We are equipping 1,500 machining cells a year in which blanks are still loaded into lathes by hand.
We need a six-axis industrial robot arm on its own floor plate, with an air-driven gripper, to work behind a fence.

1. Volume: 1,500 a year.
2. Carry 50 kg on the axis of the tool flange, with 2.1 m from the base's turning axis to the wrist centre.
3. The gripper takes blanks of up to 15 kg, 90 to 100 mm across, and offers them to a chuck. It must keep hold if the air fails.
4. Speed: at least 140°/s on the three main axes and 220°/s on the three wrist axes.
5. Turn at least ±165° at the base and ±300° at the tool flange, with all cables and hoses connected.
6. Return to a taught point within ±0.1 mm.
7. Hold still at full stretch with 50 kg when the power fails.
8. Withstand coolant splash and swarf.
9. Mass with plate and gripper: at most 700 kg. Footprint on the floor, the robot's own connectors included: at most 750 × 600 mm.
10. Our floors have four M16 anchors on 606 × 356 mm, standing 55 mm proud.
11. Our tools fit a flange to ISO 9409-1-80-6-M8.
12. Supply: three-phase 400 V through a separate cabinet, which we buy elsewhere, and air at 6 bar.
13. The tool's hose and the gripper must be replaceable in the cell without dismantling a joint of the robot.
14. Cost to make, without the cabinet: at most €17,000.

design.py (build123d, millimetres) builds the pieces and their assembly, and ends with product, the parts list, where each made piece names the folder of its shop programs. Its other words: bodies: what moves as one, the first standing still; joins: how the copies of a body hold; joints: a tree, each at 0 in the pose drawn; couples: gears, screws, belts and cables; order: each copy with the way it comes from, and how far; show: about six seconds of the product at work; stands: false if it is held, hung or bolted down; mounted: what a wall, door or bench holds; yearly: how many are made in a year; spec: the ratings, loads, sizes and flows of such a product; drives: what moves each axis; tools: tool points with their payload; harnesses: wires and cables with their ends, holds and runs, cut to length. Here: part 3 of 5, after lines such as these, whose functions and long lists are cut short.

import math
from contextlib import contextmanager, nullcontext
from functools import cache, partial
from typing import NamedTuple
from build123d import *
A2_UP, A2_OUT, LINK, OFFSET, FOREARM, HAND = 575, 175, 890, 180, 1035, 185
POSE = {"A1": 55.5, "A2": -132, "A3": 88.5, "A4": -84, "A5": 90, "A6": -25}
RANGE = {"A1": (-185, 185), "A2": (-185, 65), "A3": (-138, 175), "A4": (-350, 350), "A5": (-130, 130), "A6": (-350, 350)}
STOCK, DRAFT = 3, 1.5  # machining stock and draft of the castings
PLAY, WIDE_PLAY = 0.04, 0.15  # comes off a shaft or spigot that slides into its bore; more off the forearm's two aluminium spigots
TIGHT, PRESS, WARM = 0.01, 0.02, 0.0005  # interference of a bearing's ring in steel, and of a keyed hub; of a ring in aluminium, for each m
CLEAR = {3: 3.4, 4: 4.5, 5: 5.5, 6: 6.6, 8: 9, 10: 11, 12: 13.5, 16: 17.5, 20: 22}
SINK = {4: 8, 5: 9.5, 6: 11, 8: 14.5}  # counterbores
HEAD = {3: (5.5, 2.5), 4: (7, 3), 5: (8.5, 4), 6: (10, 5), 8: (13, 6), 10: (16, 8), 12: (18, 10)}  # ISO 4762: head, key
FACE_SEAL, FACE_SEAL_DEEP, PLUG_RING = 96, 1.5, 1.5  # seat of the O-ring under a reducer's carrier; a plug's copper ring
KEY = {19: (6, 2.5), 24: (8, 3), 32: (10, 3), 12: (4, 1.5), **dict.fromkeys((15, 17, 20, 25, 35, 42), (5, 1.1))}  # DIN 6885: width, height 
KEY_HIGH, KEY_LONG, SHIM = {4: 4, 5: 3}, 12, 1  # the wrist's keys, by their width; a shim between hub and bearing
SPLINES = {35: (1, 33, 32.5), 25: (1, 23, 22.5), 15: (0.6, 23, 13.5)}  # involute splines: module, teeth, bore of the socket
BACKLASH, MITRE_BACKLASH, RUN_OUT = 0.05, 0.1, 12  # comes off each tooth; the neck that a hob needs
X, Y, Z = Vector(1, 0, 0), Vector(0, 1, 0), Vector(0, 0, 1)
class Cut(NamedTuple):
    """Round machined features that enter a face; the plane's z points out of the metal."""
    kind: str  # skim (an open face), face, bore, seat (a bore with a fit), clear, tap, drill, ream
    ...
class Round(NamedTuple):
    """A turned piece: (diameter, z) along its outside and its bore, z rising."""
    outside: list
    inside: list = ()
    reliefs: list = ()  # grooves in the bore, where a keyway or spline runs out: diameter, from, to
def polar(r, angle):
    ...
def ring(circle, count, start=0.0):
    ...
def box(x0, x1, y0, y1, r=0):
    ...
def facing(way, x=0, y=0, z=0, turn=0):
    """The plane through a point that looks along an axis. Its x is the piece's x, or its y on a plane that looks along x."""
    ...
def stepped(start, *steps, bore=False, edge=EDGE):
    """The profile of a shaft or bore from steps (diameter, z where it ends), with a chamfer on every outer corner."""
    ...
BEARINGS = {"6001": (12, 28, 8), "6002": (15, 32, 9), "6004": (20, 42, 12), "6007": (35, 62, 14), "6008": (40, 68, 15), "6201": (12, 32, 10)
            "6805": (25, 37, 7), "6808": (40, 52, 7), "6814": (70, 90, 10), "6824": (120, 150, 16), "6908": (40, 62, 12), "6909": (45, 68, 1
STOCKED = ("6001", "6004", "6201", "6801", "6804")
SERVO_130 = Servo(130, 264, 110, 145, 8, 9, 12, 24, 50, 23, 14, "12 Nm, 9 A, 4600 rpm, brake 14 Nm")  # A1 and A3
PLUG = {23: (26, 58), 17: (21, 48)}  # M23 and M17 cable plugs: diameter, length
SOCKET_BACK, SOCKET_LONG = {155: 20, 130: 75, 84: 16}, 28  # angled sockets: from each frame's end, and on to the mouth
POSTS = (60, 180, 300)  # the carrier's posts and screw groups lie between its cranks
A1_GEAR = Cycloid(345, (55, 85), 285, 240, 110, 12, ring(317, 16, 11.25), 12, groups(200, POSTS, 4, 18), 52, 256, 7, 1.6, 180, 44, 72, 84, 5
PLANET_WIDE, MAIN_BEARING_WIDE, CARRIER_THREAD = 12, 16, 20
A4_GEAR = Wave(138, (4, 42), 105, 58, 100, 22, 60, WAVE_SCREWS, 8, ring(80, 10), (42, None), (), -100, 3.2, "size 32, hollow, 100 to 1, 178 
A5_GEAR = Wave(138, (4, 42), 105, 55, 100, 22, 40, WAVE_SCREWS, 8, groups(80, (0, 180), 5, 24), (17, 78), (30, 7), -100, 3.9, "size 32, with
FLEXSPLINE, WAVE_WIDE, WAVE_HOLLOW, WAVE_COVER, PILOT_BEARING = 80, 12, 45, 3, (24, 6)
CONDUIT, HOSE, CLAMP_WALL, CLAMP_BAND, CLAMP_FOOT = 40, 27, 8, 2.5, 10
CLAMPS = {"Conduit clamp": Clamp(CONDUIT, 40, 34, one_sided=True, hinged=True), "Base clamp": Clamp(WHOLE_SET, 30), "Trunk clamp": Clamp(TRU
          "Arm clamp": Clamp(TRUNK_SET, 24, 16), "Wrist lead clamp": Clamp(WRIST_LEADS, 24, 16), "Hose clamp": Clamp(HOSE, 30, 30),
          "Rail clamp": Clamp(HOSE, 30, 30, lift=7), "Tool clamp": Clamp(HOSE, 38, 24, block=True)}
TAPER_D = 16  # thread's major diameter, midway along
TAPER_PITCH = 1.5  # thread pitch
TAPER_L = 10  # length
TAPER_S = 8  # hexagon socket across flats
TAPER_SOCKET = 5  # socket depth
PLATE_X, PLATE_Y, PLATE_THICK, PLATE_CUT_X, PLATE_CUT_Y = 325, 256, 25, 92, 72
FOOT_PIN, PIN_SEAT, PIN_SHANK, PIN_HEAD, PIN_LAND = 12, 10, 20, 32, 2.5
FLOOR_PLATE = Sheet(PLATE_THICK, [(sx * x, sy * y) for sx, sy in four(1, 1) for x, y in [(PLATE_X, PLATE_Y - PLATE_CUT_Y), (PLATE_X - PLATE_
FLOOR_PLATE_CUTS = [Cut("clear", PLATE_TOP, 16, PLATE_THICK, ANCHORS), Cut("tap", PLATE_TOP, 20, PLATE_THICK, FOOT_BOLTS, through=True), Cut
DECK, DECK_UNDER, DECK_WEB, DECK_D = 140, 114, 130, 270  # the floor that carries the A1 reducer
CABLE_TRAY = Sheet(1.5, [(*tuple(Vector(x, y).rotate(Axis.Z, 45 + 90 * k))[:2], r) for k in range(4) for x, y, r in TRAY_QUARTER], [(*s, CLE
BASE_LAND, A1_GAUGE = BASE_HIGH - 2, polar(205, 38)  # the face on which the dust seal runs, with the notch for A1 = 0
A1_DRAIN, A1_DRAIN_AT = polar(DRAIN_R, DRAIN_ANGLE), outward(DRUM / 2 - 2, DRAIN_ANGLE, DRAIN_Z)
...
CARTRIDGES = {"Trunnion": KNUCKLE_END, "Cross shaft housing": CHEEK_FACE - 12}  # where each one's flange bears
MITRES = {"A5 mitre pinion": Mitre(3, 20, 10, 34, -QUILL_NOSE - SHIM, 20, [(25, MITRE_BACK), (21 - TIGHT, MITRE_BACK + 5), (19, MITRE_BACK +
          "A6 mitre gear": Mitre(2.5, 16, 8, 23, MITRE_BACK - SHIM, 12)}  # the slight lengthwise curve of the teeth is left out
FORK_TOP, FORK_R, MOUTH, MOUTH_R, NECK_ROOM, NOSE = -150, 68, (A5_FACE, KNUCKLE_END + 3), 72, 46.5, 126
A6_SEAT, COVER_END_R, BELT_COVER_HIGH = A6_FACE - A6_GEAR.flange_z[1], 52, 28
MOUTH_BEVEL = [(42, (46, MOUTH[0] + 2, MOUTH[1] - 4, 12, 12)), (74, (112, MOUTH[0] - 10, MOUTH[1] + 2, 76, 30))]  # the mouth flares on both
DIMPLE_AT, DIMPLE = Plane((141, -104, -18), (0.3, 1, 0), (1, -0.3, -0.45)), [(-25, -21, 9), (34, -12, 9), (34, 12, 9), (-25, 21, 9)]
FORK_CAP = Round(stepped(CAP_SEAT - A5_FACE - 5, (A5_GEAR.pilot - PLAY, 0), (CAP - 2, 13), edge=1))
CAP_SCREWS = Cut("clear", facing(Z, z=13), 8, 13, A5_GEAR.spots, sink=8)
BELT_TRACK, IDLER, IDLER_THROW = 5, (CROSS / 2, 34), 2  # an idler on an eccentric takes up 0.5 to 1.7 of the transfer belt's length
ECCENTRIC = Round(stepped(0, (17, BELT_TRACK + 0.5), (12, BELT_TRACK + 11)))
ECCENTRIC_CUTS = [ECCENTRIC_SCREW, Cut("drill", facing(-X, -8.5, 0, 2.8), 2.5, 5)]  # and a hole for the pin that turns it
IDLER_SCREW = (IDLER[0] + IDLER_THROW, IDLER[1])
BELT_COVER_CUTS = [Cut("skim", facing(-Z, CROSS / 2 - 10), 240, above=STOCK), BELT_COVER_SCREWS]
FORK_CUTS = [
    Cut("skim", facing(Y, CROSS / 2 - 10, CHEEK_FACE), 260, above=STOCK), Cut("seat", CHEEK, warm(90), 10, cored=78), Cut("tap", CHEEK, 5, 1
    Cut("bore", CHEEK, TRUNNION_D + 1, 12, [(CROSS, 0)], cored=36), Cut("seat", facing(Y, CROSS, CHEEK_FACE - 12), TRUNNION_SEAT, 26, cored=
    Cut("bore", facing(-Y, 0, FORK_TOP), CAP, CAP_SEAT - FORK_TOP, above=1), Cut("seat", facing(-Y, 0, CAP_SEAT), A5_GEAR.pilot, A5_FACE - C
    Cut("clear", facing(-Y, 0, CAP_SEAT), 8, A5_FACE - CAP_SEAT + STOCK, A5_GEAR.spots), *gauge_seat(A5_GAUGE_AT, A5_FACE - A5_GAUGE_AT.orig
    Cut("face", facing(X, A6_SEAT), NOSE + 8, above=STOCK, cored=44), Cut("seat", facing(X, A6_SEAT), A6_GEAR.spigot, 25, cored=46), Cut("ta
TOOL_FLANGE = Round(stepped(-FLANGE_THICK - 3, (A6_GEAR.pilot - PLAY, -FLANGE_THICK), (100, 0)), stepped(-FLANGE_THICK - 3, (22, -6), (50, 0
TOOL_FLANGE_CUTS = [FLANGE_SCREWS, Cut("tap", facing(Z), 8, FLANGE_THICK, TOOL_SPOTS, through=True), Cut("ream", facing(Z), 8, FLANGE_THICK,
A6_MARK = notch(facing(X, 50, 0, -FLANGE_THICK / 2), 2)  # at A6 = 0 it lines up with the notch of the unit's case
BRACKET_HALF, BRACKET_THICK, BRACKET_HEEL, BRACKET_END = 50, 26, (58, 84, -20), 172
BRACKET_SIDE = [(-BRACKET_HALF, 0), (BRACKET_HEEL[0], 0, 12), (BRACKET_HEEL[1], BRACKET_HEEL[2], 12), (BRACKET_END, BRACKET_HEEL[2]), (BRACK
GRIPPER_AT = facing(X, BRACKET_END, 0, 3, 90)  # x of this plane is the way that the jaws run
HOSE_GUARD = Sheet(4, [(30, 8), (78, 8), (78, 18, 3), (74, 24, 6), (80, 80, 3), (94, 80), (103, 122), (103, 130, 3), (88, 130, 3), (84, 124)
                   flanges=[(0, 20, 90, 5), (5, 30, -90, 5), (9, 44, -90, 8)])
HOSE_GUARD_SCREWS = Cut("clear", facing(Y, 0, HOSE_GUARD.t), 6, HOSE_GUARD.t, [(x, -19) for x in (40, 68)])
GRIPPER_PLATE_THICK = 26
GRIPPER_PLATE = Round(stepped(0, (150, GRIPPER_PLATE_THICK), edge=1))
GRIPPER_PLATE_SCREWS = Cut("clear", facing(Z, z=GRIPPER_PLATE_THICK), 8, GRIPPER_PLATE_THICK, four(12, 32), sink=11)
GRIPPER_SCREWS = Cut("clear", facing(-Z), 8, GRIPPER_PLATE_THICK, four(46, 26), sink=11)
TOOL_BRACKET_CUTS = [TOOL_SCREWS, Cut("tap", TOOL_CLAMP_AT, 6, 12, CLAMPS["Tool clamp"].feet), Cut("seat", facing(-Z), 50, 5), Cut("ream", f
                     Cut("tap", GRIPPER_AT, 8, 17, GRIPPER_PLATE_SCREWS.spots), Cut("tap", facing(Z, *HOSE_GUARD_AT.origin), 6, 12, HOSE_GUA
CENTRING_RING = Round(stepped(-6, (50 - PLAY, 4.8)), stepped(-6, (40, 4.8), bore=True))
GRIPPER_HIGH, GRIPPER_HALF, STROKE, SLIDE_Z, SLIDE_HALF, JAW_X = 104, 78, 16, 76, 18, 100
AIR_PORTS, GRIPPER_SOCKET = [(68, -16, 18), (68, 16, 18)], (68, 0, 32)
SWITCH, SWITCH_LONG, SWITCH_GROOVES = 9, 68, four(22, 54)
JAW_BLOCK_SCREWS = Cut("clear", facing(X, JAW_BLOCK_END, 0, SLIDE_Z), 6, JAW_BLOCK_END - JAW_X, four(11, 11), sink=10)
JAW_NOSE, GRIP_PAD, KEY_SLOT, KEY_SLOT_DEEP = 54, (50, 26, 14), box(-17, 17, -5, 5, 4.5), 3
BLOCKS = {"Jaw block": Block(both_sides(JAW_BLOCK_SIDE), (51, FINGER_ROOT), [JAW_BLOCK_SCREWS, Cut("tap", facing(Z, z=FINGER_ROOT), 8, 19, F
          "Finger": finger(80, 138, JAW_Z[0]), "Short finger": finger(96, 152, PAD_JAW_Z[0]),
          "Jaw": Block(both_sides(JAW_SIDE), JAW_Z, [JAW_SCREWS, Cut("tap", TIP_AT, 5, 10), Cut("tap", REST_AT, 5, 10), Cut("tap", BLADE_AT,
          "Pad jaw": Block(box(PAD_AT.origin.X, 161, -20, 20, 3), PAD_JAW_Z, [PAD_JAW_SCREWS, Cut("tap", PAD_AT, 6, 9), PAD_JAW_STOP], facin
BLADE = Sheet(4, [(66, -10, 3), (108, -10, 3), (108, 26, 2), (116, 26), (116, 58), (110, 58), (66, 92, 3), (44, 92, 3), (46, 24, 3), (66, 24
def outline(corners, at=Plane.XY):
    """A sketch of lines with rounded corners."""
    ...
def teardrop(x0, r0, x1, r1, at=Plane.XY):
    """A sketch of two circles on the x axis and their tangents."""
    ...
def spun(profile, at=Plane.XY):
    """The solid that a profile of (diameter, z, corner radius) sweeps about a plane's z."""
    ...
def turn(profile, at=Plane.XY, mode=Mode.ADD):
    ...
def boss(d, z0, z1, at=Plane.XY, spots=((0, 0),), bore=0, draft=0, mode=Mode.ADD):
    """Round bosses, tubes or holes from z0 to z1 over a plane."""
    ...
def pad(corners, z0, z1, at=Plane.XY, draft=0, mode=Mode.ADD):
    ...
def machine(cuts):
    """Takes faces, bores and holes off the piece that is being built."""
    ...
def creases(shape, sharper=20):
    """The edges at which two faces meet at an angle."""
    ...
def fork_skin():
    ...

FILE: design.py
@cache
def fork_room():
    with BuildPart() as room:
        boss(2 * MOUTH_R, MOUTH[0] - 2, MOUTH[1], facing(Y))
        pad(box(-100, 10, MOUTH[0] - 2, MOUTH[1]), -90, 90)
        for side in (1, -1):  # room for the neck, to 2 degrees beyond both ends of A5
            pad(box(MOUTH[0] - 2, MOUTH[1], -NECK_ROOM, NECK_ROOM, 44), 0, 170, Plane((0, 0, 0), Y, X.rotate(Axis.Y, side * (178 - RANGE["A5"][1]))))
            loft([outline([(-100, top, 0), (front, top, upper), (front, bottom, lower), (-100, bottom, 0)], facing(Z, z=side * z)) for z, (front, top, bottom, upper, lower) in MOUTH_BEVEL], ruled=True)
        boss(A5_GEAR.output + 4, MOUTH[0] - 5, MOUTH[0] + 2, facing(Y), mode=Mode.SUBTRACT)  # the pad for the A5 output
        boss(80, 0, 120, facing(Y))
        turn([(0, -84), (46, -84, 12), (47, 66), (38, 66), (38, 120), (0, 120)], facing(Y, CROSS))  # the A6 gear room
        boss(48, CROSS, 180, facing(X))
        pad(DIMPLE, 6, -11, DIMPLE_AT, draft=20)
    return room.part


def make_fork():
    with BuildPart() as fork:
        add(fork_skin())
        add(fork_room(), mode=Mode.SUBTRACT)
        boss(A5_GEAR.output + 10, MOUTH[0], MOUTH[0] + 5, facing(Y), mode=Mode.SUBTRACT)
        machine(FORK_CUTS)
    return fork.part


@cache
def belt_cover_skin():
    with BuildPart() as skin:
        loft([teardrop(0, FORK_R - less, CROSS, COVER_END_R - less, facing(Z, z=z)) for z, less in ((-STOCK, 0), (BELT_COVER_HIGH, 2))])
        fillet(skin.edges().group_by(Axis.Z)[-1], 18)
    return skin.part


@cache
def belt_cover_room():
    with BuildPart() as room:
        loft([teardrop(0, FORK_R - 19 - less, CROSS, COVER_END_R - 17 - less, facing(Z, z=z)) for z, less in ((-STOCK - 1, 0), (BELT_COVER_HIGH - 5, 2))])
        fillet(room.edges().group_by(Axis.Z)[-1], 4)
        turn([(0, -STOCK - 1), (41, -STOCK - 1), (39, 17.5, 2), (14, 22.5, 2), (0, 22.5)], facing(Z, *IDLER_SCREW))
    return room.part


def make_belt_cover():
    with BuildPart() as cover:
        add(belt_cover_skin())
        add(belt_cover_room(), mode=Mode.SUBTRACT)
        machine(BELT_COVER_CUTS)
    return cover.part


# ================================================================ turned, milled and sheet pieces
def section(piece):
    """The closed profile of a turned piece."""
    first, last = piece.outside[0][1], piece.outside[-1][1]
    inside = list(piece.inside) or [(0, last)]
    return [*piece.outside, *inside[::-1], *([(0, first)] if inside[0][1] > first else [])]


def blank(piece):
    """Adds a turned piece, with its reliefs."""
    turn(section(piece))
    for d, z0, z1 in piece.reliefs:
        boss(d, z0, z1, mode=Mode.SUBTRACT)


def turned_piece(piece, cuts=()):
    with BuildPart() as part:
        blank(piece)
        machine(cuts)
    return part.part


def flange_plane(sheet, edge):
    """The section through a flange at the start of its edge: x outward, y up, z back along the edge. And the edge's length."""
    a, b = (Vector(*sheet.corners[n % len(sheet.corners)][:2]) for n in (edge, edge + 1))
    return Plane(a, (b - a).cross(Z), a - b), (b - a).length


def sheet_piece(sheet, cuts=()):
    with BuildPart() as part:
        pad(sheet.corners, 0, sheet.t)
        for edge, length, angle, corner in sheet.flanges:  # the inner radius is one thickness
            at, wide = flange_plane(sheet, edge)
            up, t = math.copysign(1, angle), sheet.t
            inner, outer = ([Vector(0, t / 2 + up * 1.5 * t) + Vector(polar(r, angle * f - 90 * up)) for f in (0, 0.5, 1)] for r in (t, 2 * t))
            on = Vector(polar(length, angle))
            ends = [inner[2], inner[2] + on, outer[2] + on, outer[2]]
            rim = [Edge.make_three_point_arc(*inner), *map(Edge.make_line, ends, ends[1:]), Edge.make_three_point_arc(*outer), Edge.make_line(outer[0], inner[0])]
            extrude(at * Face(Wire(rim)), wide, dir=-at.z_dir)
            if corner:
                tips = [at.from_local_coords((ends[1] + ends[2]) / 2 - Z * z) for z in (0, wide)]
                fillet(part.edges().filter_by(lambda e: any((e.center() - tip).length < 0.01 for tip in tips)), corner)
        for x, y, d in sheet.holes:
            boss(d, 0, sheet.t, spots=[(x, y)], mode=Mode.SUBTRACT)
        for window in sheet.windows:
            pad(window, 0, sheet.t, mode=Mode.SUBTRACT)
        machine(cuts)
    return part.part


def make_floor_plate():
    return sheet_piece(FLOOR_PLATE, FLOOR_PLATE_CUTS)


def make_gasket():
    return sheet_piece(GASKET)


def make_cable_tray():
    return sheet_piece(CABLE_TRAY)


def make_connector_plate():
    return sheet_piece(CONNECTOR_PLATE, CONNECTOR_PLATE_CUTS)

def make_board_cover():
    return sheet_piece(BOARD_COVER, BOARD_COVER_CUTS)


def make_hose_rail():
    return sheet_piece(HOSE_RAIL, HOSE_RAIL_CUTS)


def make_interface_plate():
    return sheet_piece(INTERFACE_PLATE, [INTERFACE_CLAMP, INTERFACE_HOLES])


def make_conduit_bracket():
    return sheet_piece(CONDUIT_BRACKET, [BRACKET_SCREWS])


def make_hose_guard():
    return sheet_piece(HOSE_GUARD, [HOSE_GUARD_SCREWS])


def make_blade():
    return sheet_piece(BLADE)


def make_resolver_board():
    with BuildPart() as board:
        pad(box(-BOARD_HALF[0], BOARD_HALF[0], -BOARD_HALF[1], BOARD_HALF[1]), 0, BOARD_THICK)
        boss(3.2, 0, BOARD_THICK, spots=BOARD_SPOTS, mode=Mode.SUBTRACT)
    return board.part


def make_guide_tube():
    return turned_piece(GUIDE_TUBE)


def make_guide_liner():
    return turned_piece(GUIDE_LINER)


def make_a1_spacer():
    return turned_piece(A1_SPACER)


def make_seal_sleeve():
    return turned_piece(SEAL_SLEEVE)


def make_drive_housing():
    return turned_piece(DRIVE_HOUSING, [DRIVE_SCREWS])


def make_quill():
    return turned_piece(QUILL, [QUILL_SCREWS])


def make_shaft_collar():
    return turned_piece(SHAFT_COLLAR, [SHAFT_COLLAR_SCREW])


def make_eccentric():
    return turned_piece(ECCENTRIC, ECCENTRIC_CUTS)


def make_fork_cap():
    return turned_piece(FORK_CAP, [CAP_SCREWS])


def make_tool_flange():
    return turned_piece(TOOL_FLANGE, [*TOOL_FLANGE_CUTS, A6_MARK])


def make_centring_ring():
    return turned_piece(CENTRING_RING)


def make_gripper_plate():
    return turned_piece(GRIPPER_PLATE, [GRIPPER_PLATE_SCREWS, GRIPPER_SCREWS])


def cartridge(name):
    """Profile and screw holes of a flanged housing for a cross shaft's two bearings."""
    seat, (_, bearing, wide) = CARTRIDGES[name], BEARINGS["6001"]
    profile = Round(stepped(MITRE_BACK, (38, seat - 19), (TRUNNION_SEAT - PLAY, seat), (TRUNNION_D, CHEEK_FACE)),
                    stepped(MITRE_BACK, (bearing - TIGHT, MITRE_BACK + wide), (24, MITRE_BACK + 2 * wide), (21, CHEEK_FACE - wide), (bearing - TIGHT, CHEEK_FACE), bore=True))
    return profile, Cut("clear", facing(Z, z=CHEEK_FACE), 5, CHEEK_FACE - seat, TRUNNION_SPOTS, sink=CHEEK_FACE - seat - 6.5)


def make_cartridge(name):
    profile, screws = cartridge(name)
    return turned_piece(profile, [screws])


def flank_point(module, teeth, thinner, r, tooth, side):
    """A point of an involute wheel of 20 degrees, with a tooth on +x."""
    pitch, pressure = module * teeth / 2, math.radians(20)
    roll = math.acos(min(pitch * math.cos(pressure) / r, 1))
    half = (math.pi * module / 2 - thinner) / (2 * pitch) + math.tan(pressure) - pressure - math.tan(roll) + roll
    return Vector(polar(r, 360 * tooth / teeth + side * math.degrees(half)))


def socket_outline(d):
    """The section of the broach for a spline's socket."""
    module, teeth, bore = SPLINES[d]
    low, high = bore / 2 - 0.2, d / 2 + 0.25
    points = [flank_point(module, teeth, 0, low + (high - low) * n / 3, k, side) for k in range(teeth) for side in (-1, 1) for n in range(4)[::-side]]
    return [(round(p.X, 3), round(p.Y, 3)) for p in points]


def spur_teeth(module, teeth, at):
    """A sketch of a spur wheel."""
    pitch, flank = module * teeth / 2, partial(flank_point, module, teeth, BACKLASH)
    base, root, tip = pitch * math.cos(math.radians(20)), pitch - 1.25 * module, pitch + module
    edges, low = [], max(base, root)
    for k in range(teeth):
        for side in (-1, 1):
            edges += [Edge.make_three_point_arc(*(flank(r, k, side) for r in (low, pitch, tip)))] + ([Edge.make_line(flank(root, k, side), flank(low, k, side))] if low > root else [])
        edges += [Edge.make_line(flank(tip, k, -1), flank(tip, k, 1)), Edge.make_line(flank(root, k, 1), flank(root, k + 1, -1))]
    return at * Face(Wire(edges))


def keyway(shaft, z0, z1, mode=Mode.SUBTRACT):
    """A keyway on +x, or the key itself."""
    wide, high = KEY[shaft]
    pad(box(0, shaft / 2 + high + 0.3 * (mode == Mode.SUBTRACT), -wide / 2, wide / 2), z0, z1, mode=mode)


def hob(module, teeth, z0, z1):
    """Cuts the gaps between the teeth."""
    add(spun([(0, z0), (module * (teeth + 4), z0), (module * (teeth + 4), z1), (0, z1)]) - Solid.extrude(spur_teeth(module, teeth, facing(Z, z=z0)), Z * (z1 - z0)), mode=Mode.SUBTRACT)


def key_floor(shaft, z):
    """The middle of the floor of a shaft's keyway on +x; x of the plane runs along the shaft."""
    wide, proud = KEY[shaft]
    return Plane((shaft / 2 + proud - KEY_HIGH[wide], 0, z), Z, X)


def parallel_key(wide, at=Plane.XY, mode=Mode.ADD):
    """A key with round ends, or its seat."""
    half = (KEY_LONG - wide) / 2
    extrude(teardrop(-half, wide / 2, half, wide / 2, at), KEY_HIGH[wide], dir=at.z_dir, mode=mode)


def make_a1_wheel():
    with BuildPart() as wheel:
        blank(A1_WHEEL_BLANK)
        hob(A1_MODULE, A1_WHEEL, 0, 20)
        machine([A1_WHEEL_SCREWS, A1_WHEEL_PULLERS])
    return wheel.part


def make_a1_input_shaft():
    groove, (floor, wide) = A1_BEARING_Z + BEARINGS["6008"][2], CIRCLIPS[40]
    with BuildPart() as shaft:
        blank(A1_SHAFT)
        hob(A1_MODULE, A1_PINION, A1_WHEEL_Z - 1, A1_WHEEL_Z + 22)
        boss(44, groove, groove + wide, bore=floor, mode=Mode.SUBTRACT)
        keyway(SERVO_130.shaft, A1_KEYWAY_Z, A1_SHAFT_TOP)
    return shaft.part


def pulley_profile(p):
    end = p.hub[1]
    bore = [p.seat] * bool(p.seat) + [(p.bore - PRESS * (not p.on_motor), end)]
    return Round(stepped(0, (PULLEY_D, p.track), (COLLAR_D, p.collar_end), *[p.hub] * (end > p.collar_end), edge=0.3), stepped(0, *bore, bore=True, edge=0.3), p.reliefs)


def pulley_screw(p):
    """The hole for the set screw over the key of a motor's pulley."""
    return Cut("tap", facing(X, p.hub[0] / 2, 0, p.hub[1] - 4.5), 4, 9.5, through=True)


def keyway_span(piece):
    """A hub's keyway runs from its last relief, or right through."""
    return piece.reliefs[-1][2] if piece.reliefs else piece.outside[0][1], piece.outside[-1][1]


def groove_side(off=0.0):
    """The +y side of a pulley's groove on +x, or a line so far off it: where the floor, the flank and the tip's radius end. And the centre of that radius."""
    centre, along, across = Vector(PULLEY_D / 2 - GROOVE_DEEP + GROOVE_R, 0), Vector(polar(1, GROOVE_FLARE)), Vector(polar(1, GROOVE_FLARE + 90))
    foot = centre + across * (GROOVE_R + TIP_R)
    tip = foot + along * (math.sqrt((PULLEY_D / 2 - TIP_R) ** 2 - foot.dot(across) ** 2) - foot.dot(along))
    return [centre + across * (GROOVE_R - off), tip - across * (TIP_R + off), tip + tip.normalized() * (TIP_R + off)], tip


def pulley_groove():
    """A sketch of the groove on +x."""
    (floor, flank, rim), tip = groove_side()
    left = [floor, flank, tip + ((flank + rim) / 2 - tip).normalized() * TIP_R, rim, rim + rim.normalized()]
    right = [Vector(p.X, -p.Y) for p in left]
    edges = [Edge.make_three_point_arc(left[0], (PULLEY_D / 2 - GROOVE_DEEP, 0), right[0]), Edge.make_line(left[4], right[4])]
    for side in (left, right):
        edges += [Edge.make_line(*side[:2]), Edge.make_three_point_arc(*side[1:4]), Edge.make_line(*side[3:])]
    return Face(Wire(edges))


def make_pulley(name):
    p = PULLEYS[name]
    with BuildPart() as pulley:
        blank(pulley_profile(p))
        with PolarLocations(0, PULLEY_TEETH):
            add(Solid.extrude(pulley_groove(), Z * p.track), mode=Mode.SUBTRACT)
        keyway(p.bore, *keyway_span(pulley_profile(p)))
        machine([pulley_screw(p)] * p.on_motor)
    return pulley.part


def make_shaft(name):
    s = SHAFTS[name]
    with BuildPart() as shaft:
        blank(s.profile)
        for z in s.keys:
            parallel_key(KEY[s.d][0], key_floor(s.d, z), Mode.SUBTRACT)
        for d, z0, z1 in s.grooves:
            boss(s.d + 1, z0, z1, bore=d, mode=Mode.SUBTRACT)
        if s.spline:
            hob(*SPLINES[s.d][:2], s.end - s.spline, s.end)
        machine(s.holes)
    return shaft.part


def make_a4_shaft():
    with BuildPart() as shaft:
        blank(A4_SHAFT)
        pad(socket_outline(35), *SOCKETS[35], mode=Mode.SUBTRACT)
        parallel_key(KEY[A4_GEAR.shaft[0]][0], key_floor(A4_GEAR.shaft[0], A4_KEY), Mode.SUBTRACT)
    return shaft.part


def make_coupling(name):
    spline, shaft, profile = COUPLINGS[name]
    with BuildPart() as coupling:
        blank(profile)
        pad(socket_outline(spline), *SOCKETS[spline], mode=Mode.SUBTRACT)
        keyway(shaft, *keyway_span(profile))
    return coupling.part


def cone_point(gear, height, share=1.0, across=0.0):
    """A point of the gap on +x: its height over the pitch cone and its distance from the gap's middle as at the heel, and its share of the way from apex to heel."""
    r, lift = gear.module * gear.teeth / 2, height / math.sqrt(2)
    return Vector(r + lift, across, r - lift) * share


def toe_share(gear):
    return 1 - gear.wide / cone_point(gear, 0).length


def mitre_gap(gear):
    """Height and half width of a gap at the heel: at the root, the pitch cone and beyond the tip."""
    m, pressure = gear.module, math.radians(20)
    pitch = cone_point(gear, 0).length
    roll = math.acos(pitch * math.cos(pressure) / (pitch + 1.1 * m))
    half = (math.pi * m / 2 + MITRE_BACKLASH) / 2
    return [(-1.2 * m, 0.44 * m), (0, half), (1.1 * m, (pitch + 1.1 * m) * (half / pitch + math.tan(roll) - roll - math.tan(pressure) + pressure) + 0.08 * m)]


def mitre_profile(gear):
    toe, m = toe_share(gear), gear.module
    front, toe_tip, heel_tip, heel = (cone_point(gear, h * m, s) for h, s in ((-2, toe), (1, toe), (1, 1), (-2, 1)))
    return Round([*((2 * p.X, p.Z) for p in (toe_tip, heel_tip, heel)), (gear.hub, heel.Z), *stepped(heel.Z, (gear.hub, gear.back), edge=0.3)[2:]],
                 [(2 * toe_tip.X - 0.6, toe_tip.Z), (2 * front.X - 0.6, front.Z), *stepped(front.Z, *gear.seats, (gear.shaft - PRESS, gear.back), bore=True, edge=0.3)])


def make_mitre(name):
    gear = MITRES[name]
    ends = []
    for share in (0.5, 1.1):
        left, right = ([cone_point(gear, h, share, side * w) for h, w in mitre_gap(gear)] for side in (1, -1))
        ends.append(Wire([Edge.make_three_point_arc(*left), Edge.make_line(left[2], right[2]), Edge.make_three_point_arc(*right[::-1]), Edge.make_line(right[0], left[0])]))
    with BuildPart() as mitre:
        turn(section(mitre_profile(gear)))
        with PolarLocations(0, gear.teeth):
            add(Solid.make_loft(ends, ruled=True), mode=Mode.SUBTRACT)
        keyway(gear.shaft, gear.seats[-1][1] if gear.seats else 0, gear.back)
    return mitre.part


def make_motor_plate():
    with BuildPart() as plate:
        pad(MOTOR_PLATE_RIM, 0, MOTOR_PLATE_THICK)
        machine(MOTOR_PLATE_CUTS)
    return plate.part


BRACKET_FRONT = [(-BRACKET_HALF, -BRACKET_HALF, BRACKET_HALF), (BRACKET_END, -BRACKET_HALF), (BRACKET_END, BRACKET_HALF), (-BRACKET_HALF, BRACKET_HALF, BRACKET_HALF)]


def make_tool_bracket():
    with BuildPart() as bracket:
        pad(BRACKET_FRONT, BRACKET_HEEL[2], BRACKET_THICK)
        pad(BRACKET_SIDE, -BRACKET_HALF, BRACKET_HALF, facing(-Y), mode=Mode.INTERSECT)
        machine(TOOL_BRACKET_CUTS)
    return bracket.part


def make_block(name):
    with BuildPart() as block:
        pad(BLOCKS[name].corners, *BLOCKS[name].z)
        if BLOCKS[name].slot:
            pad(KEY_SLOT, 0, KEY_SLOT_DEEP, BLOCKS[name].slot, mode=Mode.SUBTRACT)
        machine(BLOCKS[name].cuts)
    return block.part


# ================================================================ bought pieces
RUN = 0.06  # running clearance on a diameter inside a bought unit
VEE = [(-1.5, 0), (0.5, -2), (0.5, 2)]  # a zeroing notch: out of the face, across


def hexagon(flats):
    return ring(flats / math.cos(math.radians(30)), 6)


def make_ring(bore, outside, z0, z1):
    with BuildPart() as part:
        boss(outside, z0, z1, bore=bore)
    return part.part


def make_cap_screw(m, length):
    head, key = HEAD[m]
    with BuildPart() as screw:
        turn([(0, -length), (m - 1, -length), (m, 0.5 - length), (m, 0), (head, 0), (head, 0.9 * m), (head - 0.2 * m, m), (0, m)])
        pad(hexagon(key), 0.45 * m, m, mode=Mode.SUBTRACT)
    return screw.part


def make_set_screw():
    with BuildPart() as screw:
        turn([(0, -5), (3, -5), (4, -4.5), (4, 0), (0, 0)])
        pad(hexagon(2), -2, 0, mode=Mode.SUBTRACT)
    return screw.part


def make_bolt(m, flats, high, length):
    with BuildPart() as bolt:
        pad(hexagon(flats), 0, high)
        turn([(0, 0), (1.2 * flats, 0), (1.2 * flats, high - 0.1 * m), (flats - 0.05 * m, high), (0, high)], mode=Mode.INTERSECT)
        boss(m, -length, 0)
    return bolt.part


def make_key(wide):
    with BuildPart() as key:
        parallel_key(wide)
    return key.part


def make_pillar():
    with BuildPart() as pillar:
        pad(hexagon(10), 0, PILLAR)
        boss(6, -12, 0)
        boss(6, PILLAR - 14, PILLAR, mode=Mode.SUBTRACT)
    return pillar.part


def make_dust_seal():
    """A V-ring on the column's hub, its lip pressed on z = 0."""
    bore, high = HUB + 2.5, SKIRT_Z[0] - BASE_LAND
    with BuildPart() as seal:
        turn([(bore, 2), (bore + 18, -0.2), (bore + 20, -0.2), (bore + 20, 0.8), (bore + 5, 3), (bore + 13, 3.5), (bore + 13, high), (bore, high)])
    return seal.part


def make_nut(m, flats, high):
    with BuildPart() as nut:
        pad(hexagon(flats), 0, high)
        boss(m, 0, high, mode=Mode.SUBTRACT)
    return nut.part


def make_dowel(d, length):
    return turned_piece(Round(stepped(0, (d, length), edge=0.1 * d)))


def make_foot_pin(diamond):
    """The shank is pressed into the plate up to the shoulder at z = 0; the head has play and a tapered nose. A diamond's lands lie on y."""
    head, r = FOOT_PIN - PLAY, FOOT_PIN / 2
    land = math.sqrt(r ** 2 - PIN_LAND ** 2 / 4)
    with BuildPart() as pin:
        turn([(0, -PIN_SHANK), (PIN_SEAT - 1, -PIN_SHANK), (PIN_SEAT + PRESS, 1.5 - PIN_SHANK), (PIN_SEAT + PRESS, 0), (head, 0), (head, PIN_HEAD - 6), (head - 4, PIN_HEAD), (0, PIN_HEAD)])
        for angle in (0, 180) * diamond:
            pad([(PIN_LAND / 2, land), (0.8 * r, 0), (PIN_LAND / 2, -land), (FOOT_PIN, -land), (FOOT_PIN, land)], 0, PIN_HEAD, facing(Z, turn=angle), mode=Mode.SUBTRACT)
    return pin.part


def make_studded(d, high, m, length, key=0):
    """A buffer, pad or plug: a round body on a threaded stud."""
    with BuildPart() as part:
        turn([(0, -length), (m, -length), (m, 0), (d, 0), (d, high, min(2, high / 4)), (0, high)])
        if key:
            pad(hexagon(key), high - 7, high, mode=Mode.SUBTRACT)
    return part.part


def make_grip_pad():
    long, wide, high = GRIP_PAD
    with BuildPart() as part:
        pad(box(-wide / 2, wide / 2, -long / 2, long / 2, 10), 0, high)
        fillet(part.edges().group_by(Axis.Z)[-1], 3)
        boss(6, -8, 0)
    return part.part


def make_taper_plug():
    with BuildPart() as plug:
        with Locations((0, 0, -TAPER_L / 2)):  # the thread tapers 1:16
            Cone(TAPER_D / 2 - TAPER_L / 64, TAPER_D / 2 + TAPER_L / 64, TAPER_L)
        chamfer(plug.edges().group_by(Axis.Z)[0] + plug.edges().group_by(Axis.Z)[-1], 0.6 * TAPER_PITCH)
        with BuildSketch():
            RegularPolygon(TAPER_S / 2, 6, major_radius=False)
        extrude(amount=-TAPER_SOCKET, mode=Mode.SUBTRACT)
    return plug.part


def make_gauge(reach):
    """A cartridge with its sprung pin at rest; the probe that is screwed on pushes the pin out. They are one solid"""
    with BuildPart() as gauge:
        pad(hexagon(13), 0, 4)
        turn([(0, -reach), (4, 2 - reach), (4, -7), (8, -7), (8, 0), (12, 0), (12, 8), (8, 8), (8, 5), (0, 5)])
    return gauge.part


def make_circlip(shaft):
    floor, wide = CIRCLIPS[shaft]
    with BuildPart() as clip:
        boss(shaft + 6, 0, wide - 0.1, bore=floor)
        pad(box(0, 30, -2, 2), 0, 2, mode=Mode.SUBTRACT)
    return clip.part


def make_bearing_ring(number, inner):
    """The bore is drawn at the low limit of ISO 492, at which it grips a shaft of the nominal size."""
    bore, outside, wide = BEARINGS[number]
    split = bore + 0.32 * (outside - bore) + RUN * (not inner)
    with BuildPart() as part:
        turn([*stepped(0, (bore - TIGHT if inner else outside, wide), bore=inner, edge=0.3), (split, wide), (split, 0)])
        if number not in STOCKED:  # the row of balls
            with Locations((0, 0, wide / 2)):
                Torus(split / 2 - RUN / 2 * (not inner), 0.12 * (outside - bore) + RUN / 2 * (not inner), mode=Mode.ADD if inner else Mode.SUBTRACT)
    return part.part


def make_seal(bore, outside, wide, dust_lip=False):
    lip, outside = (outside - bore) / 4, outside + 2 * PRESS  # its rubber case is oversize
    with BuildPart() as seal:
        turn([(bore + lip, 0), (outside, 0), (outside, wide), (outside - lip, wide), (outside - lip, 2), (bore + 2 * lip, 2), (bore + lip, wide - 1), (bore, wide - 1), (bore, wide - 2.5)])
        if dust_lip:
            turn([(bore, 0), (bore + 2 * lip, 0), (bore + 2 * lip, 1.5), (bore, 0.6)])
    return seal.part


def make_o_ring(seat, squeeze=0.3):
    """A cord of 2 mm in a bore of the seat's diameter."""
    with BuildPart() as cord:
        Torus(seat / 2 - 1 + squeeze, 1)
    return cord.part


def o_ring_groove(seat, z):
    boss(seat + 1, z - 1.25, z + 1.25, bore=seat - 3.3, mode=Mode.SUBTRACT)


def make_wrist_belt():
    with BuildPart() as belt:  # the belts are drawn without their teeth
        with BuildSketch(), Locations((BELT_SPAN / 2, 0)):
            SlotCenterToCenter(BELT_SPAN, PULLEY_D + 2 * BELT_BACK)
            SlotCenterToCenter(BELT_SPAN, PULLEY_D, mode=Mode.SUBTRACT)
        extrude(amount=WRIST_BELT)
    return belt.part


def make_transfer_belt():
    idler, radii = Vector(IDLER), PULLEY_D / 2 + BELT_BACK + BEARINGS["6201"][1] / 2
    normal = idler.normalized().rotate(Axis.Z, math.degrees(math.acos(radii / idler.length)))
    with BuildPart() as belt:
        for r, mode in ((PULLEY_D / 2 + BELT_BACK, Mode.ADD), (PULLEY_D / 2, Mode.SUBTRACT)):
            a, b, c = -Y * r, normal * r, idler - normal * (radii - r)
            d, e, f = (Vector(CROSS - p.X, p.Y) for p in (c, b, a))
            arcs = [Edge.make_three_point_arc(*points) for points in ((a, (-r, 0), b), (c, idler - Y * (radii - r), d), (e, (CROSS + r, 0), f))]
            extrude(Face(Wire([*arcs, *map(Edge.make_line, (b, d, f), (c, e, a))])), TRANSFER_BELT, dir=Z, mode=mode)
    return belt.part


def servo_inside(s):
    """Diameter of the bore and the magnets, and from where to where bearings, stator, brake and resolver lie."""
    bore, end = round(0.84 * s.square), s.length
    return bore, round(0.56 * bore), {"seal": (-3, 4), "front": (6, 18), "stator": (28, 0.62 * end), "brake": (0.66 * end, 0.8 * end), "rear": (0.82 * end, 0.82 * end + 12), "resolver": (end - 19, end - 7)}


def servo_seal(s):
    """Bore, outside and width of the shaft's seal."""
    return s.shaft + 1, s.shaft + 13, 7


def make_servo_seal(s):
    journal, outside, wide = servo_seal(s)
    return make_seal(journal - RUN, outside, wide)


def servo_sockets(s):
    """The mouths of the power and the resolver socket; they look toward the flange."""
    d = PLUG[s.plug][0]
    return [facing(-Z, s.square / 2 + d / 2 + 5, side * (d / 2 + 4), s.length - SOCKET_BACK[s.square] - SOCKET_LONG) for side in (1, -1)]


def make_servo_housing(s):
    half, (bore, _, zone) = s.square / 2, servo_inside(s)
    flute = polar(s.circle / 2, 45)[0] - max(HEAD[s.screw][0] / 2 + 1, 6.5)
    with BuildPart() as housing:
        with BuildSketch():
            Rectangle(s.square, s.square)
            chamfer(vertices(), s.square / 40)
        extrude(amount=s.length)
        chamfer(housing.edges().group_by(Axis.Z)[-1], 2)
        for k in range(4):  # flutes for the flange screws
            pad([(flute - 3, half + 1), (flute, flute, 4), (half + 1, flute - 3), (half + 1, half + 1)], s.flange, s.length, facing(Z, turn=90 * k), mode=Mode.SUBTRACT)
        for z in (s.flange + 8, 0.64 * s.length, 0.88 * s.length):  # seams of the end shields
            with BuildSketch(Plane.XY.offset(z)):
                Rectangle(s.square + 2, s.square + 2)
                Rectangle(s.square - 1.4, s.square - 1.4, mode=Mode.SUBTRACT)
            extrude(amount=1, mode=Mode.SUBTRACT)
        if s.plug == 23:  # cap over the shaft end that the release tool turns
            turn([(0, 0), (40, 0), (40, 4), (35, 4), (35, 7), (40, 7), (40, 14, 2), (0, 14)], facing(Z, z=s.length))
            boss(24, -3, 3, facing(Y, half + 9, 0.27 * s.square, s.length - 14), bore=12)  # lifting eye
        boss(s.pilot - PLAY, -3.9, 0)
        if s.sealed:
            o_ring_groove(s.pilot, -1.9)
        (journal, seal, _), (near, far) = servo_seal(s), zone["front"]
        if s.sealed:
            boss(seal, -4, zone["seal"][1], mode=Mode.SUBTRACT)
        turn([(0, -4), (journal + 1, -4), (journal + 1, near), (2 * journal, near), (2 * journal, far), (bore, far), (bore, zone["rear"][0]), (2 * journal, zone["rear"][0]), (2 * journal, s.length - 5), (0, s.length - 5)], mode=Mode.SUBTRACT)
        boss(s.hole, 0, s.flange, spots=ring(s.circle, 4, 45), mode=Mode.SUBTRACT)
    return housing.part


def make_servo_rotor(s):
    _, magnets, zone = servo_inside(s)
    journal, (low, high) = s.shaft + 1 - RUN, zone["stator"]
    with BuildPart() as rotor:
        turn(section(Round(stepped(-s.reach, (s.shaft - PLAY, -3), (journal, zone["front"][1] + 0.05), (s.shaft + 7, low + 8), (magnets, high - 8), (s.shaft + 7, zone["rear"][0] - 0.05), (journal, zone["resolver"][1])))))
        keyway(s.shaft, 5 - s.reach, -5, Mode.ADD)
    return rotor.part


def make_servo_part(s, part):
    bore, magnets, zone = servo_inside(s)
    journal = s.shaft + 1
    with BuildPart() as piece:
        if part == "stator":  # the stack and its winding heads
            low, high = zone[part]
            boss(bore, low + 8, high - 8, bore=magnets + 1.5)
            boss(bore - 8, low - 6, high + 4, bore=magnets + 6)
        elif part == "brake":  # magnet body and friction disc
            low, high = zone[part]
            boss(bore, low + 8, high, bore=s.shaft + 12)
            boss(bore - 14, low, low + 8, bore=s.shaft + 7.4)
        elif part == "resolver":
            boss(2 * journal, *zone[part], bore=journal + 0.6)
        else:
            boss(2 * journal, 0, 12, bore=journal)
    return piece.part


def make_servo_socket(s):
    d = PLUG[s.plug][0]
    with BuildPart() as socket:
        boss(d - 2, -SOCKET_LONG, 0)
        pad(box(-d / 2 - 5, d / 2, -d / 2, d / 2, 4), -SOCKET_LONG - 12, 12 - SOCKET_LONG)
        boss(s.plug, 0, 8, bore=s.plug - 4)
    return socket.part


def make_cable_plug(size):
    d, length = PLUG[size]
    with BuildPart() as plug:
        turn(section(Round(stepped(0, (d, 16), (d - 3, length - 12), (d - 6, length)), [(size, 0), (size, 9), (5, 9), (5, length)])))
        with BuildSketch(Plane.XY.offset(length - 11)):
            RegularPolygon(d / 2 - 1, 6)
            Circle(d / 2 - 4, mode=Mode.SUBTRACT)
        extrude(amount=7)
    return plug.part


def cycloid_z(g):
    """Where the first disc begins, the two meet and the second ends."""
    return [round(share * g.length) for share in (0.42, 0.58)] + [2 * round(0.58 * g.length) - round(0.42 * g.length)]

def make_cycloid_case(g):
    low, _, high = cycloid_z(g)
    seat = g.pin_circle + g.pin + 2
    with BuildPart() as case:
        turn(section(Round(stepped(6, (g.body, g.flange_z[0]), (g.flange, g.flange_z[1]), (g.body - PLAY, g.length), edge=1), [(seat, 6), (seat, low), (g.pin_circle, low), (g.pin_circle, high), (seat, high), (seat, g.length)])))
        boss(g.pin, low, high, spots=ring(g.pin_circle, g.pins))
        boss(CLEAR[g.case_screw], *g.flange_z, spots=g.case_spots, mode=Mode.SUBTRACT)
        o_ring_groove(g.body, g.flange_z[1] + 8)
        if g.notch:
            pad([(g.flange / 2 + out, across) for out, across in VEE], *g.flange_z, facing(Z, turn=g.notch), mode=Mode.SUBTRACT)
    return case.part


def make_cycloid_carrier(g):
    low, _, high = cycloid_z(g)
    journal = g.carrier - 10 - RUN
    with BuildPart() as carrier:
        turn(section(Round(stepped(0, (g.carrier - PLAY, low - MAIN_BEARING_WIDE - 0.03), (journal, low)))))
        turn(section(Round(stepped(high, (journal, high + MAIN_BEARING_WIDE + 0.03), (g.carrier, g.length)))))
        boss(g.eccentric - 2 * g.throw - 1, low, high, spots=ring(g.crank_circle, 3, POSTS[0]))
        boss(g.eccentric - 12, 12, g.length, spots=ring(g.crank_circle, 3), mode=Mode.SUBTRACT)
        boss(g.bore, 0, g.length, mode=Mode.SUBTRACT)
        if g is A1_GEAR:  # the race of the hollow sun, and the oil drain
            turn([(0, high + 6), (104, high + 6), (104, high + 14), (96, high + 14), (96, g.length), (0, g.length)], mode=Mode.SUBTRACT)
            boss(8, 0, low, spots=[A1_DRAIN], mode=Mode.SUBTRACT)
        machine([carrier_threads(g)])
    return carrier.part


def carrier_threads(g):
    return Cut("tap", facing(-Z), g.carrier_screw, CARRIER_THREAD + 2, g.carrier_spots)


def make_cycloid_disc(g):
    low, middle, _ = cycloid_z(g)
    count, rim = 8 * (g.pins - 1), []
    for k in range(count):
        t = 360 * k / count
        path = Vector(polar(g.pin_circle / 2, t)) - Vector(polar(g.throw, g.pins * t))
        normal = Vector(polar(g.pin_circle / 2, t)) - Vector(polar(g.throw * g.pins, g.pins * t))
        rim.append(path - normal.normalized() * (g.pin / 2 + 0.12))
    with BuildPart() as disc:
        extrude(Face(Wire([Edge.make_three_point_arc(rim[k - 1], rim[k], rim[k + 1]) for k in range(0, count, 2)])), middle - low - 1, dir=Z)
        boss(g.eccentric, 0, middle, spots=ring(g.crank_circle, 6), mode=Mode.SUBTRACT)
        boss(g.bore + 8, 0, middle, mode=Mode.SUBTRACT)
    return disc.part


def make_cycloid_crank(g):
    """A crankshaft with its needle cages, and its planet at the pitch diameter."""
    low, middle, high = cycloid_z(g)
    with BuildPart() as crank:
        boss(g.eccentric - 12 - RUN, 12.1, g.length + 1)
        boss(g.eccentric - RUN, low + 0.1, middle - 0.1, spots=[(g.throw, 0)])
        boss(g.eccentric - RUN, middle + 0.1, high - 0.1, spots=[(-g.throw, 0)])
        boss(g.planet - 0.2, g.length + 1, g.length + 1 + PLANET_WIDE)
    return crank.part


def pinion_screw(servo, motor_face):
    return Cut("tap", facing(X, servo.shaft / 2 + 8, 0, motor_face - LINK_FACE - 22), 4, 5, through=True)


def make_cycloid_pinion(g, servo, motor_face):
    """The input gear, on the motor's key and held by a set screw."""
    top, end, bore = motor_face - LINK_FACE - 8, motor_face - LINK_FACE - servo.reach, servo.shaft
    with BuildPart() as pinion:
        turn(section(Round(stepped(g.length + 0.5, (g.crank_circle - g.planet - 0.2, end - 8), (servo.shaft + 16, top)), [(0, end), (bore, end), (bore, top)])))
        keyway(servo.shaft, end + 2, top)
        machine([pinion_screw(servo, motor_face)])
    return pinion.part


SUN_THREADS = Cut("tap", facing(Z, z=A1_WHEEL_Z - DECK), 6, 13, A1_WHEEL_SCREWS.spots)


def make_a1_sun():
    g, high, top = A1_GEAR, cycloid_z(A1_GEAR)[2], A1_WHEEL_Z - DECK
    steps = (104 - RUN, high + 13.95), (96 - RUN, g.length + 0.5), (g.crank_circle - g.planet - 0.2, g.length + 2 + PLANET_WIDE), (130, top), (90 - PLAY, top + 6)
    return turned_piece(Round(stepped(high + 6.05, *steps), [(GUIDE + 5, high + 6.05), (GUIDE + 5, top + 6)]), [SUN_THREADS])


def make_main_bearing(g):
    return make_ring(g.carrier - 10, g.pin_circle + g.pin + 2, 0, MAIN_BEARING_WIDE)


def wave_race(g, more):
    """The crossed rollers, as a ridge round the output flange."""
    middle = (g.plate + 4) / 2
    return [(g.output + more, middle - 4), (g.output + 8 + more, middle), (g.output + more, middle + 4)]


def wave_balls(g, less):
    """The flexible ball bearing, as a ridge inside the cup."""
    middle = g.length - 1 - WAVE_WIDE / 2
    return [(FLEXSPLINE - less, middle - 3), (FLEXSPLINE - 6 - less, middle), (FLEXSPLINE - less, middle + 3)]


def wave_threads(g):
    return Cut("tap", facing(-Z), g.screw, g.plate - 5.5, g.spots)


def wave_bearings(g):
    """The input shaft's bearings, in the cover and in the output flange: between the rings, outside, from, to."""
    return {"input bearing": (g.shaft[0] + 4, g.bearing[0], g.length + 1, g.length + 1 + g.bearing[1]), "pilot bearing": (16, PILOT_BEARING[0], g.plate + 3 - PILOT_BEARING[1], g.plate + 3)} if g.bearing else {}


def make_wave_case(g):
    """Housing, outer race and circular spline; with an input shaft, also the cover with its oil holes, and the zeroing notch."""
    start, teeth = g.flange_z[0], g.length - WAVE_WIDE - 2
    bore = [(g.output + RUN - PLAY, start), *wave_race(g, RUN - PLAY), (g.output + RUN - PLAY, g.plate + 1), (FLEXSPLINE + 8, g.plate + 1), (FLEXSPLINE + 8, teeth), (FLEXSPLINE + 2.4, teeth), (FLEXSPLINE + 2.4, g.length)]
    with BuildPart() as case:
        turn(section(Round(stepped(start, (g.flange, g.flange_z[1]), (g.spigot - PLAY, g.length)), bore)))
        o_ring_groove(g.spigot, g.flange_z[1] + 1.9)
        machine([g.case])
        if g.bearing:
            _, seat, low, high = wave_bearings(g)["input bearing"]
            turn([(seat - 3, g.length), (FLEXSPLINE + 13, g.length), (FLEXSPLINE + 13, g.length + WAVE_COVER), (seat + 12, g.length + WAVE_COVER), (seat + 10, high - 0.5), (seat, high - 0.5), (seat, low), (seat - 3, low)])
            boss(12, g.length, g.length + WAVE_COVER, spots=ring(68, 4), mode=Mode.SUBTRACT)
            pad([(across, start - out) for out, across in VEE], g.flange / 2 - 7, g.flange / 2, facing(X), mode=Mode.SUBTRACT)
    return case.part


def make_wave_output(g):
    """Output flange, inner race and the flexspline's cup."""
    floor = g.plate + 2
    outside = [(g.output - PLAY, 0), *wave_race(g, -PLAY), (g.output - PLAY, g.plate), (56, g.plate), (56, floor), (FLEXSPLINE + 2, floor), (FLEXSPLINE + 2, g.length - 1)]
    seat, deep = PILOT_BEARING[0], floor + 1 - PILOT_BEARING[1]
    inside = [(0, 6), (0, deep - 1), (seat - 3, deep - 1), (seat - 3, deep), (seat, deep), (seat, floor + 1)] if g.bearing else [(WAVE_HOLLOW, 6), (WAVE_HOLLOW, floor + 1)]
    with BuildPart() as output:
        turn(section(Round(outside, [(g.pilot, 0), (g.pilot, 6), *inside, (FLEXSPLINE, floor + 1), *wave_balls(g, 0), (FLEXSPLINE, g.length - 1)])))
        machine([wave_threads(g)])
    return output.part


def wave_key(g):
    return g.shaft[1] - KEY_LONG / 2 - 1.5


def make_wave_generator(g):
    d, end = g.shaft
    low, high = g.length - WAVE_WIDE - 1, g.length - 1
    with BuildPart() as generator:
        turn([(0, low), (FLEXSPLINE - RUN, low), *wave_balls(g, RUN), (FLEXSPLINE - RUN, high), (0, high)])
        if end:  # its shaft, with the inner rings of its bearings
            boss(d, g.plate + 3, end)
            for split, _, z0, z1 in wave_bearings(g).values():
                boss(split - RUN, z0, z1)
            parallel_key(KEY[d][0], key_floor(d, wave_key(g)), Mode.SUBTRACT)
            machine([Cut("tap", facing(Z, z=end), 5, 10)])  # the thread by which its gear is drawn on
        else:
            boss(d - PRESS, low, high, mode=Mode.SUBTRACT)
            keyway(d, low, high)
    return generator.part


def clamp_mouth(c):
    """The middle of a clamp's bore; z runs along it."""
    return Plane((0, 0, c.rise), Y, X.rotate(Axis.Y, -c.lift))


def lid_screw(c):
    return Cut("tap", facing(Z, 0, c.bore / 2 + 4.5, c.rise + c.bore / 2 + 2), 5, 36)


def make_clamp(name):
    c = CLAMPS[name]
    half, post = abs(c.feet[0][1]) + 7, c.bore / 2 + 5
    with BuildPart() as clamp:
        pad(box(-17, 17, -half, 4 if c.band else post, 7.5) if c.one_sided else box(-8, 8, -half, half, 7.5), 2.5, CLAMP_FOOT)
        boss(14, 0, CLAMP_FOOT, spots=c.feet)
        if c.band:
            pad(box(-5, 5, -3, 3), 5, c.rise)
            boss(c.bore + 2 * CLAMP_BAND, -c.wide / 2, c.wide / 2, clamp_mouth(c))
            pad(hexagon(8), -7, 7, facing(-Y, z=c.rise - c.bore / 2 - 9))
        elif c.block:
            pad(box(-post - 2, post + 2, 2.5, 2 * c.rise - 4, 5), -c.wide / 2, c.wide / 2, facing(X))
        else:
            pad([(-8, 5), (8, 5), (8, 12), (4, c.rise * 0.8), (-8, c.rise * 0.7)], -post, post, facing(-Y))
            turn([(0, -c.wide / 2), (c.bore + 2 * CLAMP_WALL, -c.wide / 2, 3), (c.bore + 2 * CLAMP_WALL, c.wide / 2, 3), (0, c.wide / 2)], clamp_mouth(c))
        if c.hinged:
            pad(box(-10, 10, -20, 6, 4), -44, 0, lid_screw(c).at)
            machine([lid_screw(c)])
        boss(c.bore, -60, 60, clamp_mouth(c), mode=Mode.SUBTRACT)
        boss(CLEAR[6], 0, CLAMP_FOOT, spots=c.feet, mode=Mode.SUBTRACT)
    return clamp.part


def make_conduit_guide(name):
    """A split sleeve with flared mouths on a foot. The joint that is set and locked between them is one solid with both"""
    mouth, half = LINK_GUIDES[name][1], GUIDE_LONG / 2
    toward_foot = (mouth.z_dir * mouth.origin.dot(mouth.z_dir) - mouth.origin).normalized()
    with BuildPart() as guide:
        extrude(outline(box(-7, 7, -15, 15, 3), facing(Z, z=GUIDE_SOLE)), (post := mouth.origin + toward_foot * 17 - Z * GUIDE_SOLE).length, dir=post)
        turn([(0, -3 * half), (GUIDE_SLEEVE + 10, -3 * half), (GUIDE_WAY + 8, 3 - half), (GUIDE_WAY + 8, half), (0, half)], mouth, Mode.SUBTRACT)
        turn([(GUIDE_WAY, -half, 5), (GUIDE_SLEEVE, -half, 1.5), (GUIDE_SLEEVE, half, 1.5), (GUIDE_WAY, half, 5)], mouth)
        pad(box(-7, 7, -29, 29, 6.5), 0, GUIDE_SOLE)
        boss(CLEAR[6], 0, GUIDE_SOLE, spots=GUIDE_FEET, mode=Mode.SUBTRACT)
        boss(SINK[6] + 1, GUIDE_SOLE, GUIDE_SOLE + 30, spots=GUIDE_FEET, mode=Mode.SUBTRACT)
    return guide.part


def make_link_clamp():
    """A split block that hangs from z = 0, the bore along x. Its two halves are one solid"""
    mouth = facing(X, z=-LINK_CLAMP_DROP)
    with BuildPart() as block:
        pad([(-31, -29, 24), (31, -29, 24), (31, LINK_CLAMP_DROP, 2), (-31, LINK_CLAMP_DROP, 2)], -13, 13, mouth)
        boss(CONDUIT, -13, 13, mouth, mode=Mode.SUBTRACT)
        machine([LINK_CLAMP_THREADS])
    return block.part


def make_conduit_gland():
    """A split block that hangs from z = 0, with a collar toward -y. Its two halves are one solid"""
    mouth, half = facing(-Y, z=-GLAND_DROP), GLAND_THICK / 2
    with BuildPart() as gland:
        side = [(22, -38, 6), (GLAND_HALF, -15, 6), (GLAND_HALF, GLAND_DROP, 3)]
        pad(side + [(-x, y, r) for x, y, r in side[::-1]], -half, half, mouth)
        chamfer(creases(gland.part), 1.5)
        turn([(0, 0), (62, 0), (60, half + GLAND_COLLAR, 3), (0, half + GLAND_COLLAR)], mouth)
        boss(CONDUIT, -half, half + GLAND_COLLAR, mouth, mode=Mode.SUBTRACT)
        machine([GLAND_THREADS])
    return gland.part


def make_motor_socket():
    """Bulkhead housing with its insert and locking lever."""
    with BuildPart() as socket:
        half = MOTOR_SOCKET_HALF
        pad(box(-22, 22, -half - 14, half + 14, 4), 0, 5)
        pad(box(-21.5, 21.5, -half - 3.5, half + 3.5, 4), 0, 29)
        pad(box(-18, 18, -half, half, 2), 8, 29, mode=Mode.SUBTRACT)
        pad(box(-17, 17, 1 - half, half - 1, 3), -18, 22)
        for y in (-half - 4.5, half + 2):
            pad(box(-32, 4, y, y + 2.5), 12, 24)
        pad(box(-36, -30, -half - 4.5, half + 4.5, 2), 12, 34)
        boss(CLEAR[4], 0, 5, spots=MOTOR_SOCKET_SPOTS, mode=Mode.SUBTRACT)
    return socket.part


def make_panel_socket(air):
    """An M12 socket or a push-in union, on an M16 x 1.5 bulkhead thread."""
    with BuildPart() as socket:
        pad(hexagon(19), 0, 4)
        boss(16, -15, 0)
        boss(14, 4, 12)
        boss(6 if air else 12, -15 if air else 3, 12, mode=Mode.SUBTRACT)
        if not air:  # the contact carrier
            boss(8, 3, 12)
    return socket.part


GRIPPER_THREADS = Cut("tap", facing(-Z), 8, 17, GRIPPER_SCREWS.spots)


def slide_section(less):
    return [(s * (w - less), SLIDE_Z + z - math.copysign(less, z)) for s in (1, -1) for w, z in ((SLIDE_HALF + 6, -18), (SLIDE_HALF + 6, 4), (SLIDE_HALF, 4), (SLIDE_HALF, 18))[::s]]


def make_gripper_body():
    with BuildPart() as body:
        turn([(0, 0), (138, 0), (138, 42, 2), (0, 42)])  # the cylinder
        for side in (1, -1):
            pad(box(-40, 40, side * 56, side * 80), 0, 42, mode=Mode.SUBTRACT)
        pad(box(-GRIPPER_HALF, GRIPPER_HALF, -40, 40, 4), 42, GRIPPER_HIGH)  # the guide
        pad(box(-34, 34, -52, 52, 8), 42, 72)
        boss(SWITCH, 0, SWITCH_LONG, spots=SWITCH_GROOVES, mode=Mode.SUBTRACT)
        for side in (1, -1):  # a grease nipple, and the screw that holds the switches' leads
            at = facing(Y * side, 0, side * 40, SLIDE_Z + 5)
            pad(hexagon(10), 0, 4, at)
            turn([(0, 4), (5, 4), (7, 8, 2), (0, 9)], at)
            boss(7, 0, 4, at, [(side * 42, 0)])
        pad(slide_section(0), -GRIPPER_HALF, GRIPPER_HALF, facing(X), mode=Mode.SUBTRACT)
        for x, y, z in AIR_PORTS + [GRIPPER_SOCKET]:
            boss(12, x - 6, x + 22 + z - AIR_PORTS[0][2], facing(X), [(y, z)])
            boss(12, z - 16, z, spots=[(x + 16 + z - AIR_PORTS[0][2], y)])
        machine([GRIPPER_THREADS])
    return body.part


SLIDE_THREADS = Cut("tap", facing(X, JAW_X, 0, SLIDE_Z), 6, 12, JAW_BLOCK_SCREWS.spots)


def make_gripper_slide():
    with BuildPart() as slide:
        pad(slide_section(0.04), STROKE, JAW_X, facing(X))
        pad(box(-STROKE, STROKE, 0.5, 10), SLIDE_Z - 16, SLIDE_Z - 4)  # its rack
        pad(box(0, 3 * STROKE + 1, -11, 0), SLIDE_Z - 18, SLIDE_Z - 3, mode=Mode.SUBTRACT)
        machine([SLIDE_THREADS])
    return slide.part


# ================================================================ where everything sits, in the order of assembly
BASE = Pos(0, 0, PLATE_THICK)
COLUMN = BASE * Rot(0, 0, POSE["A1"])
LINK_ARM = COLUMN * Pos(A2_OUT, 0, A2_UP) * Rot(0, POSE["A2"], 0)
ARM = LINK_ARM * Pos(LINK, 0, 0) * Rot(0, POSE["A3"], 0)
WRIST = ARM * Pos(FOREARM, 0, OFFSET) * Rot(POSE["A4"], 0, 0)
FORK = WRIST * Rot(0, POSE["A5"], 0)
FLANGE = FORK * facing(X, HAND, turn=POSE["A6"]).location
GRIPPER = FLANGE * GRIPPER_AT.offset(GRIPPER_PLATE_THICK).location
A4_LINE = ARM * facing(X, 0, 0, OFFSET).location  # z along the forearm, from A3
A4_TURNED = A4_LINE * Rot(0, 0, POSE["A4"])

PLACES, BODIES, JOINS, JOINTS, COUPLES, ORDER = {}, {"base": []}, [], [], [], []
BENCHES = [ORDER]


def point(frame, *p):
    return [round(v, 3) for v in (frame * Pos(*p or (0, 0, 0))).position]


def way(frame, *v):
    return [round(c, 6) for c in ((frame * Pos(*v or (0, 0, 1))).position - frame.position).normalized()]


def up(frame, z, turn=0):
    return frame * Pos(0, 0, z) * Rot(0, 0, turn)


def over(frame):
    """The frame turned upside down about its x."""
    return frame * Rot(180, 0, 0)


def copy(piece, body, at):
    PLACES.setdefault(piece, []).append(at)
    BODIES.setdefault(body, []).append(f"{piece}-{len(PLACES[piece])}")
    return BODIES[body][-1]


def step(copies, at, travel, /, **more):
    """Puts copies in along a frame's z: from above if travel is positive."""
    BENCHES[-1].append({"put": copies, **(more or {"from": way(at, 0, 0, travel), "travel": abs(travel)})})


def put(piece, body, at, travel, **more):
    step([name := copy(piece, body, at)], at, travel, **more)
    return name


@contextmanager
def aside(name, at, travel):
    """A group that is built on a bench and then put in as one."""
    BENCHES.append([])
    yield
    steps = BENCHES.pop()
    BENCHES[-1].append({"group": name, "steps": steps})
    step(["@" + name], at, travel)


def screws(body, at, spots, m, length, kind="Screw", **more):
    step([copy(f"{kind} M{m}x{length}", body, at * Pos(*s)) for s in spots], at, length + 2, **more)


def fasten(body, frame, holes, length, kind="Screw"):
    screws(body, up(frame * holes.at.location, -holes.sink), holes.spots, holes.d, length, kind, **{"from": way(frame * holes.at.location), "travel": length + holes.sink + 2})


def pocket_screws(body, frame, holes, length):
    """Each is laid into its pocket from the side, then driven along the axis."""
    at = frame * holes.at.location
    for k in range(0, 20, 5):
        out = way(at, *holes.spots[k + 2], 0)
        screws(body, at, holes.spots[k:k + 5], holes.d, length, "Painted screw", path=[[v * (length + 1) for v in way(at)], [v * 45 for v in out]])


def set_screw(body, frame, hole, tip):
    """tip: the radius of the shaft or key that it bears on."""
    out = hole.at.origin.dot(hole.at.z_dir)
    put("Set screw", body, up(frame * hole.at.location, tip + 5 - out), 25)


def bearing(number, at, travel, inner_body, outer_body, shaft=None, housing=None):
    rings = copy(f"Bearing {number} inner ring", inner_body, at), copy(f"Bearing {number} outer ring", outer_body, at)
    step(list(rings), at, travel)
    # Outer rings are pressed against a shoulder; on ground shafting the inner rings also take retaining compound
    JOINS.extend([ring_, seat, "press"] for ring_, seat in zip(rings, (shaft, housing)) if seat)


def lip_seal(name, body, at, travel, housing):
    """at: the seal's back, with z toward the oil. A sleeve covers keyways while they pass the lip."""
    JOINS.append([put(name, body, at, travel), housing, "press"])


def gauge(body, at, reach):
    put(f"Zeroing gauge {reach}", body, at, reach + 5)


def oil_plug(body, at, travel=20):
    put("Sealing ring", body, at, travel)
    put("Oil plug", body, up(at, PLUG_RING), travel)


def carrier_seal(body, at):
    """at: the reducer's output face."""
    put("Carrier O-ring", body, up(at, -FACE_SEAL_DEEP / 2), 200)


def clamp(name, body, at, length=20):
    held = put(name, body, at, 120)
    screws(body, up(at, CLAMP_FOOT), CLAMPS[name].feet, 6, length)
    if CLAMPS[name].hinged:
        fasten(body, at, lid_screw(CLAMPS[name]), 35)
    mouth = at * clamp_mouth(CLAMPS[name]).location
    return {"by": held, "at": point(mouth), "along": way(mouth)}


def earth_lug(name, on, body, at, out):
    """A ring lug on bare metal, and the lock washer on it. Returns the place of the screw's head or the nut."""
    EARTHS[name] = {"on": on, "by": "ring M6", "at": point(at), "out": way(at, *out), "row": way(at)}
    put("Lock washer", body, up(at, LUG_THICK), 15)
    return up(at, LUG_THICK + LOCK_WASHER)


def earth_screw(name, on, body, at, out):
    screws(body, earth_lug(name, on, body, at, out), [(0, 0)], 6, 10)


def earth_stud(name, at, out):
    """A bolt through a cover's tapped hole, with the lug under its nut. at: the cover's inner face."""
    stud = put("Strap stud", "base", over(up(at, -COVER_THICK)), 20)
    put("Strap nut", "base", earth_lug(name, stud, "base", at, out), 15)


def earth_terminal(name, at, out):
    """The strap lies under the bolt's head inside; a nut locks the bolt, and a second takes the cabinet's earth lead. at: the plate's inner face."""
    put("Earth washer", "base", up(at, LUG_THICK), 15)
    EARTHS[name] = {"on": put("Earth stud", "base", up(at, LUG_THICK + EARTH_WASHER), 35), "by": "ring M8", "at": point(at), "out": way(at, *out), "row": way(at)}
    for k in range(2):
        seat = up(over(at), COVER_THICK + k * (EARTH_WASHER + EARTH_NUT))
        put("Earth washer", "base", seat, 30)
        put("Earth nut", "base", up(seat, EARTH_WASHER), 30)
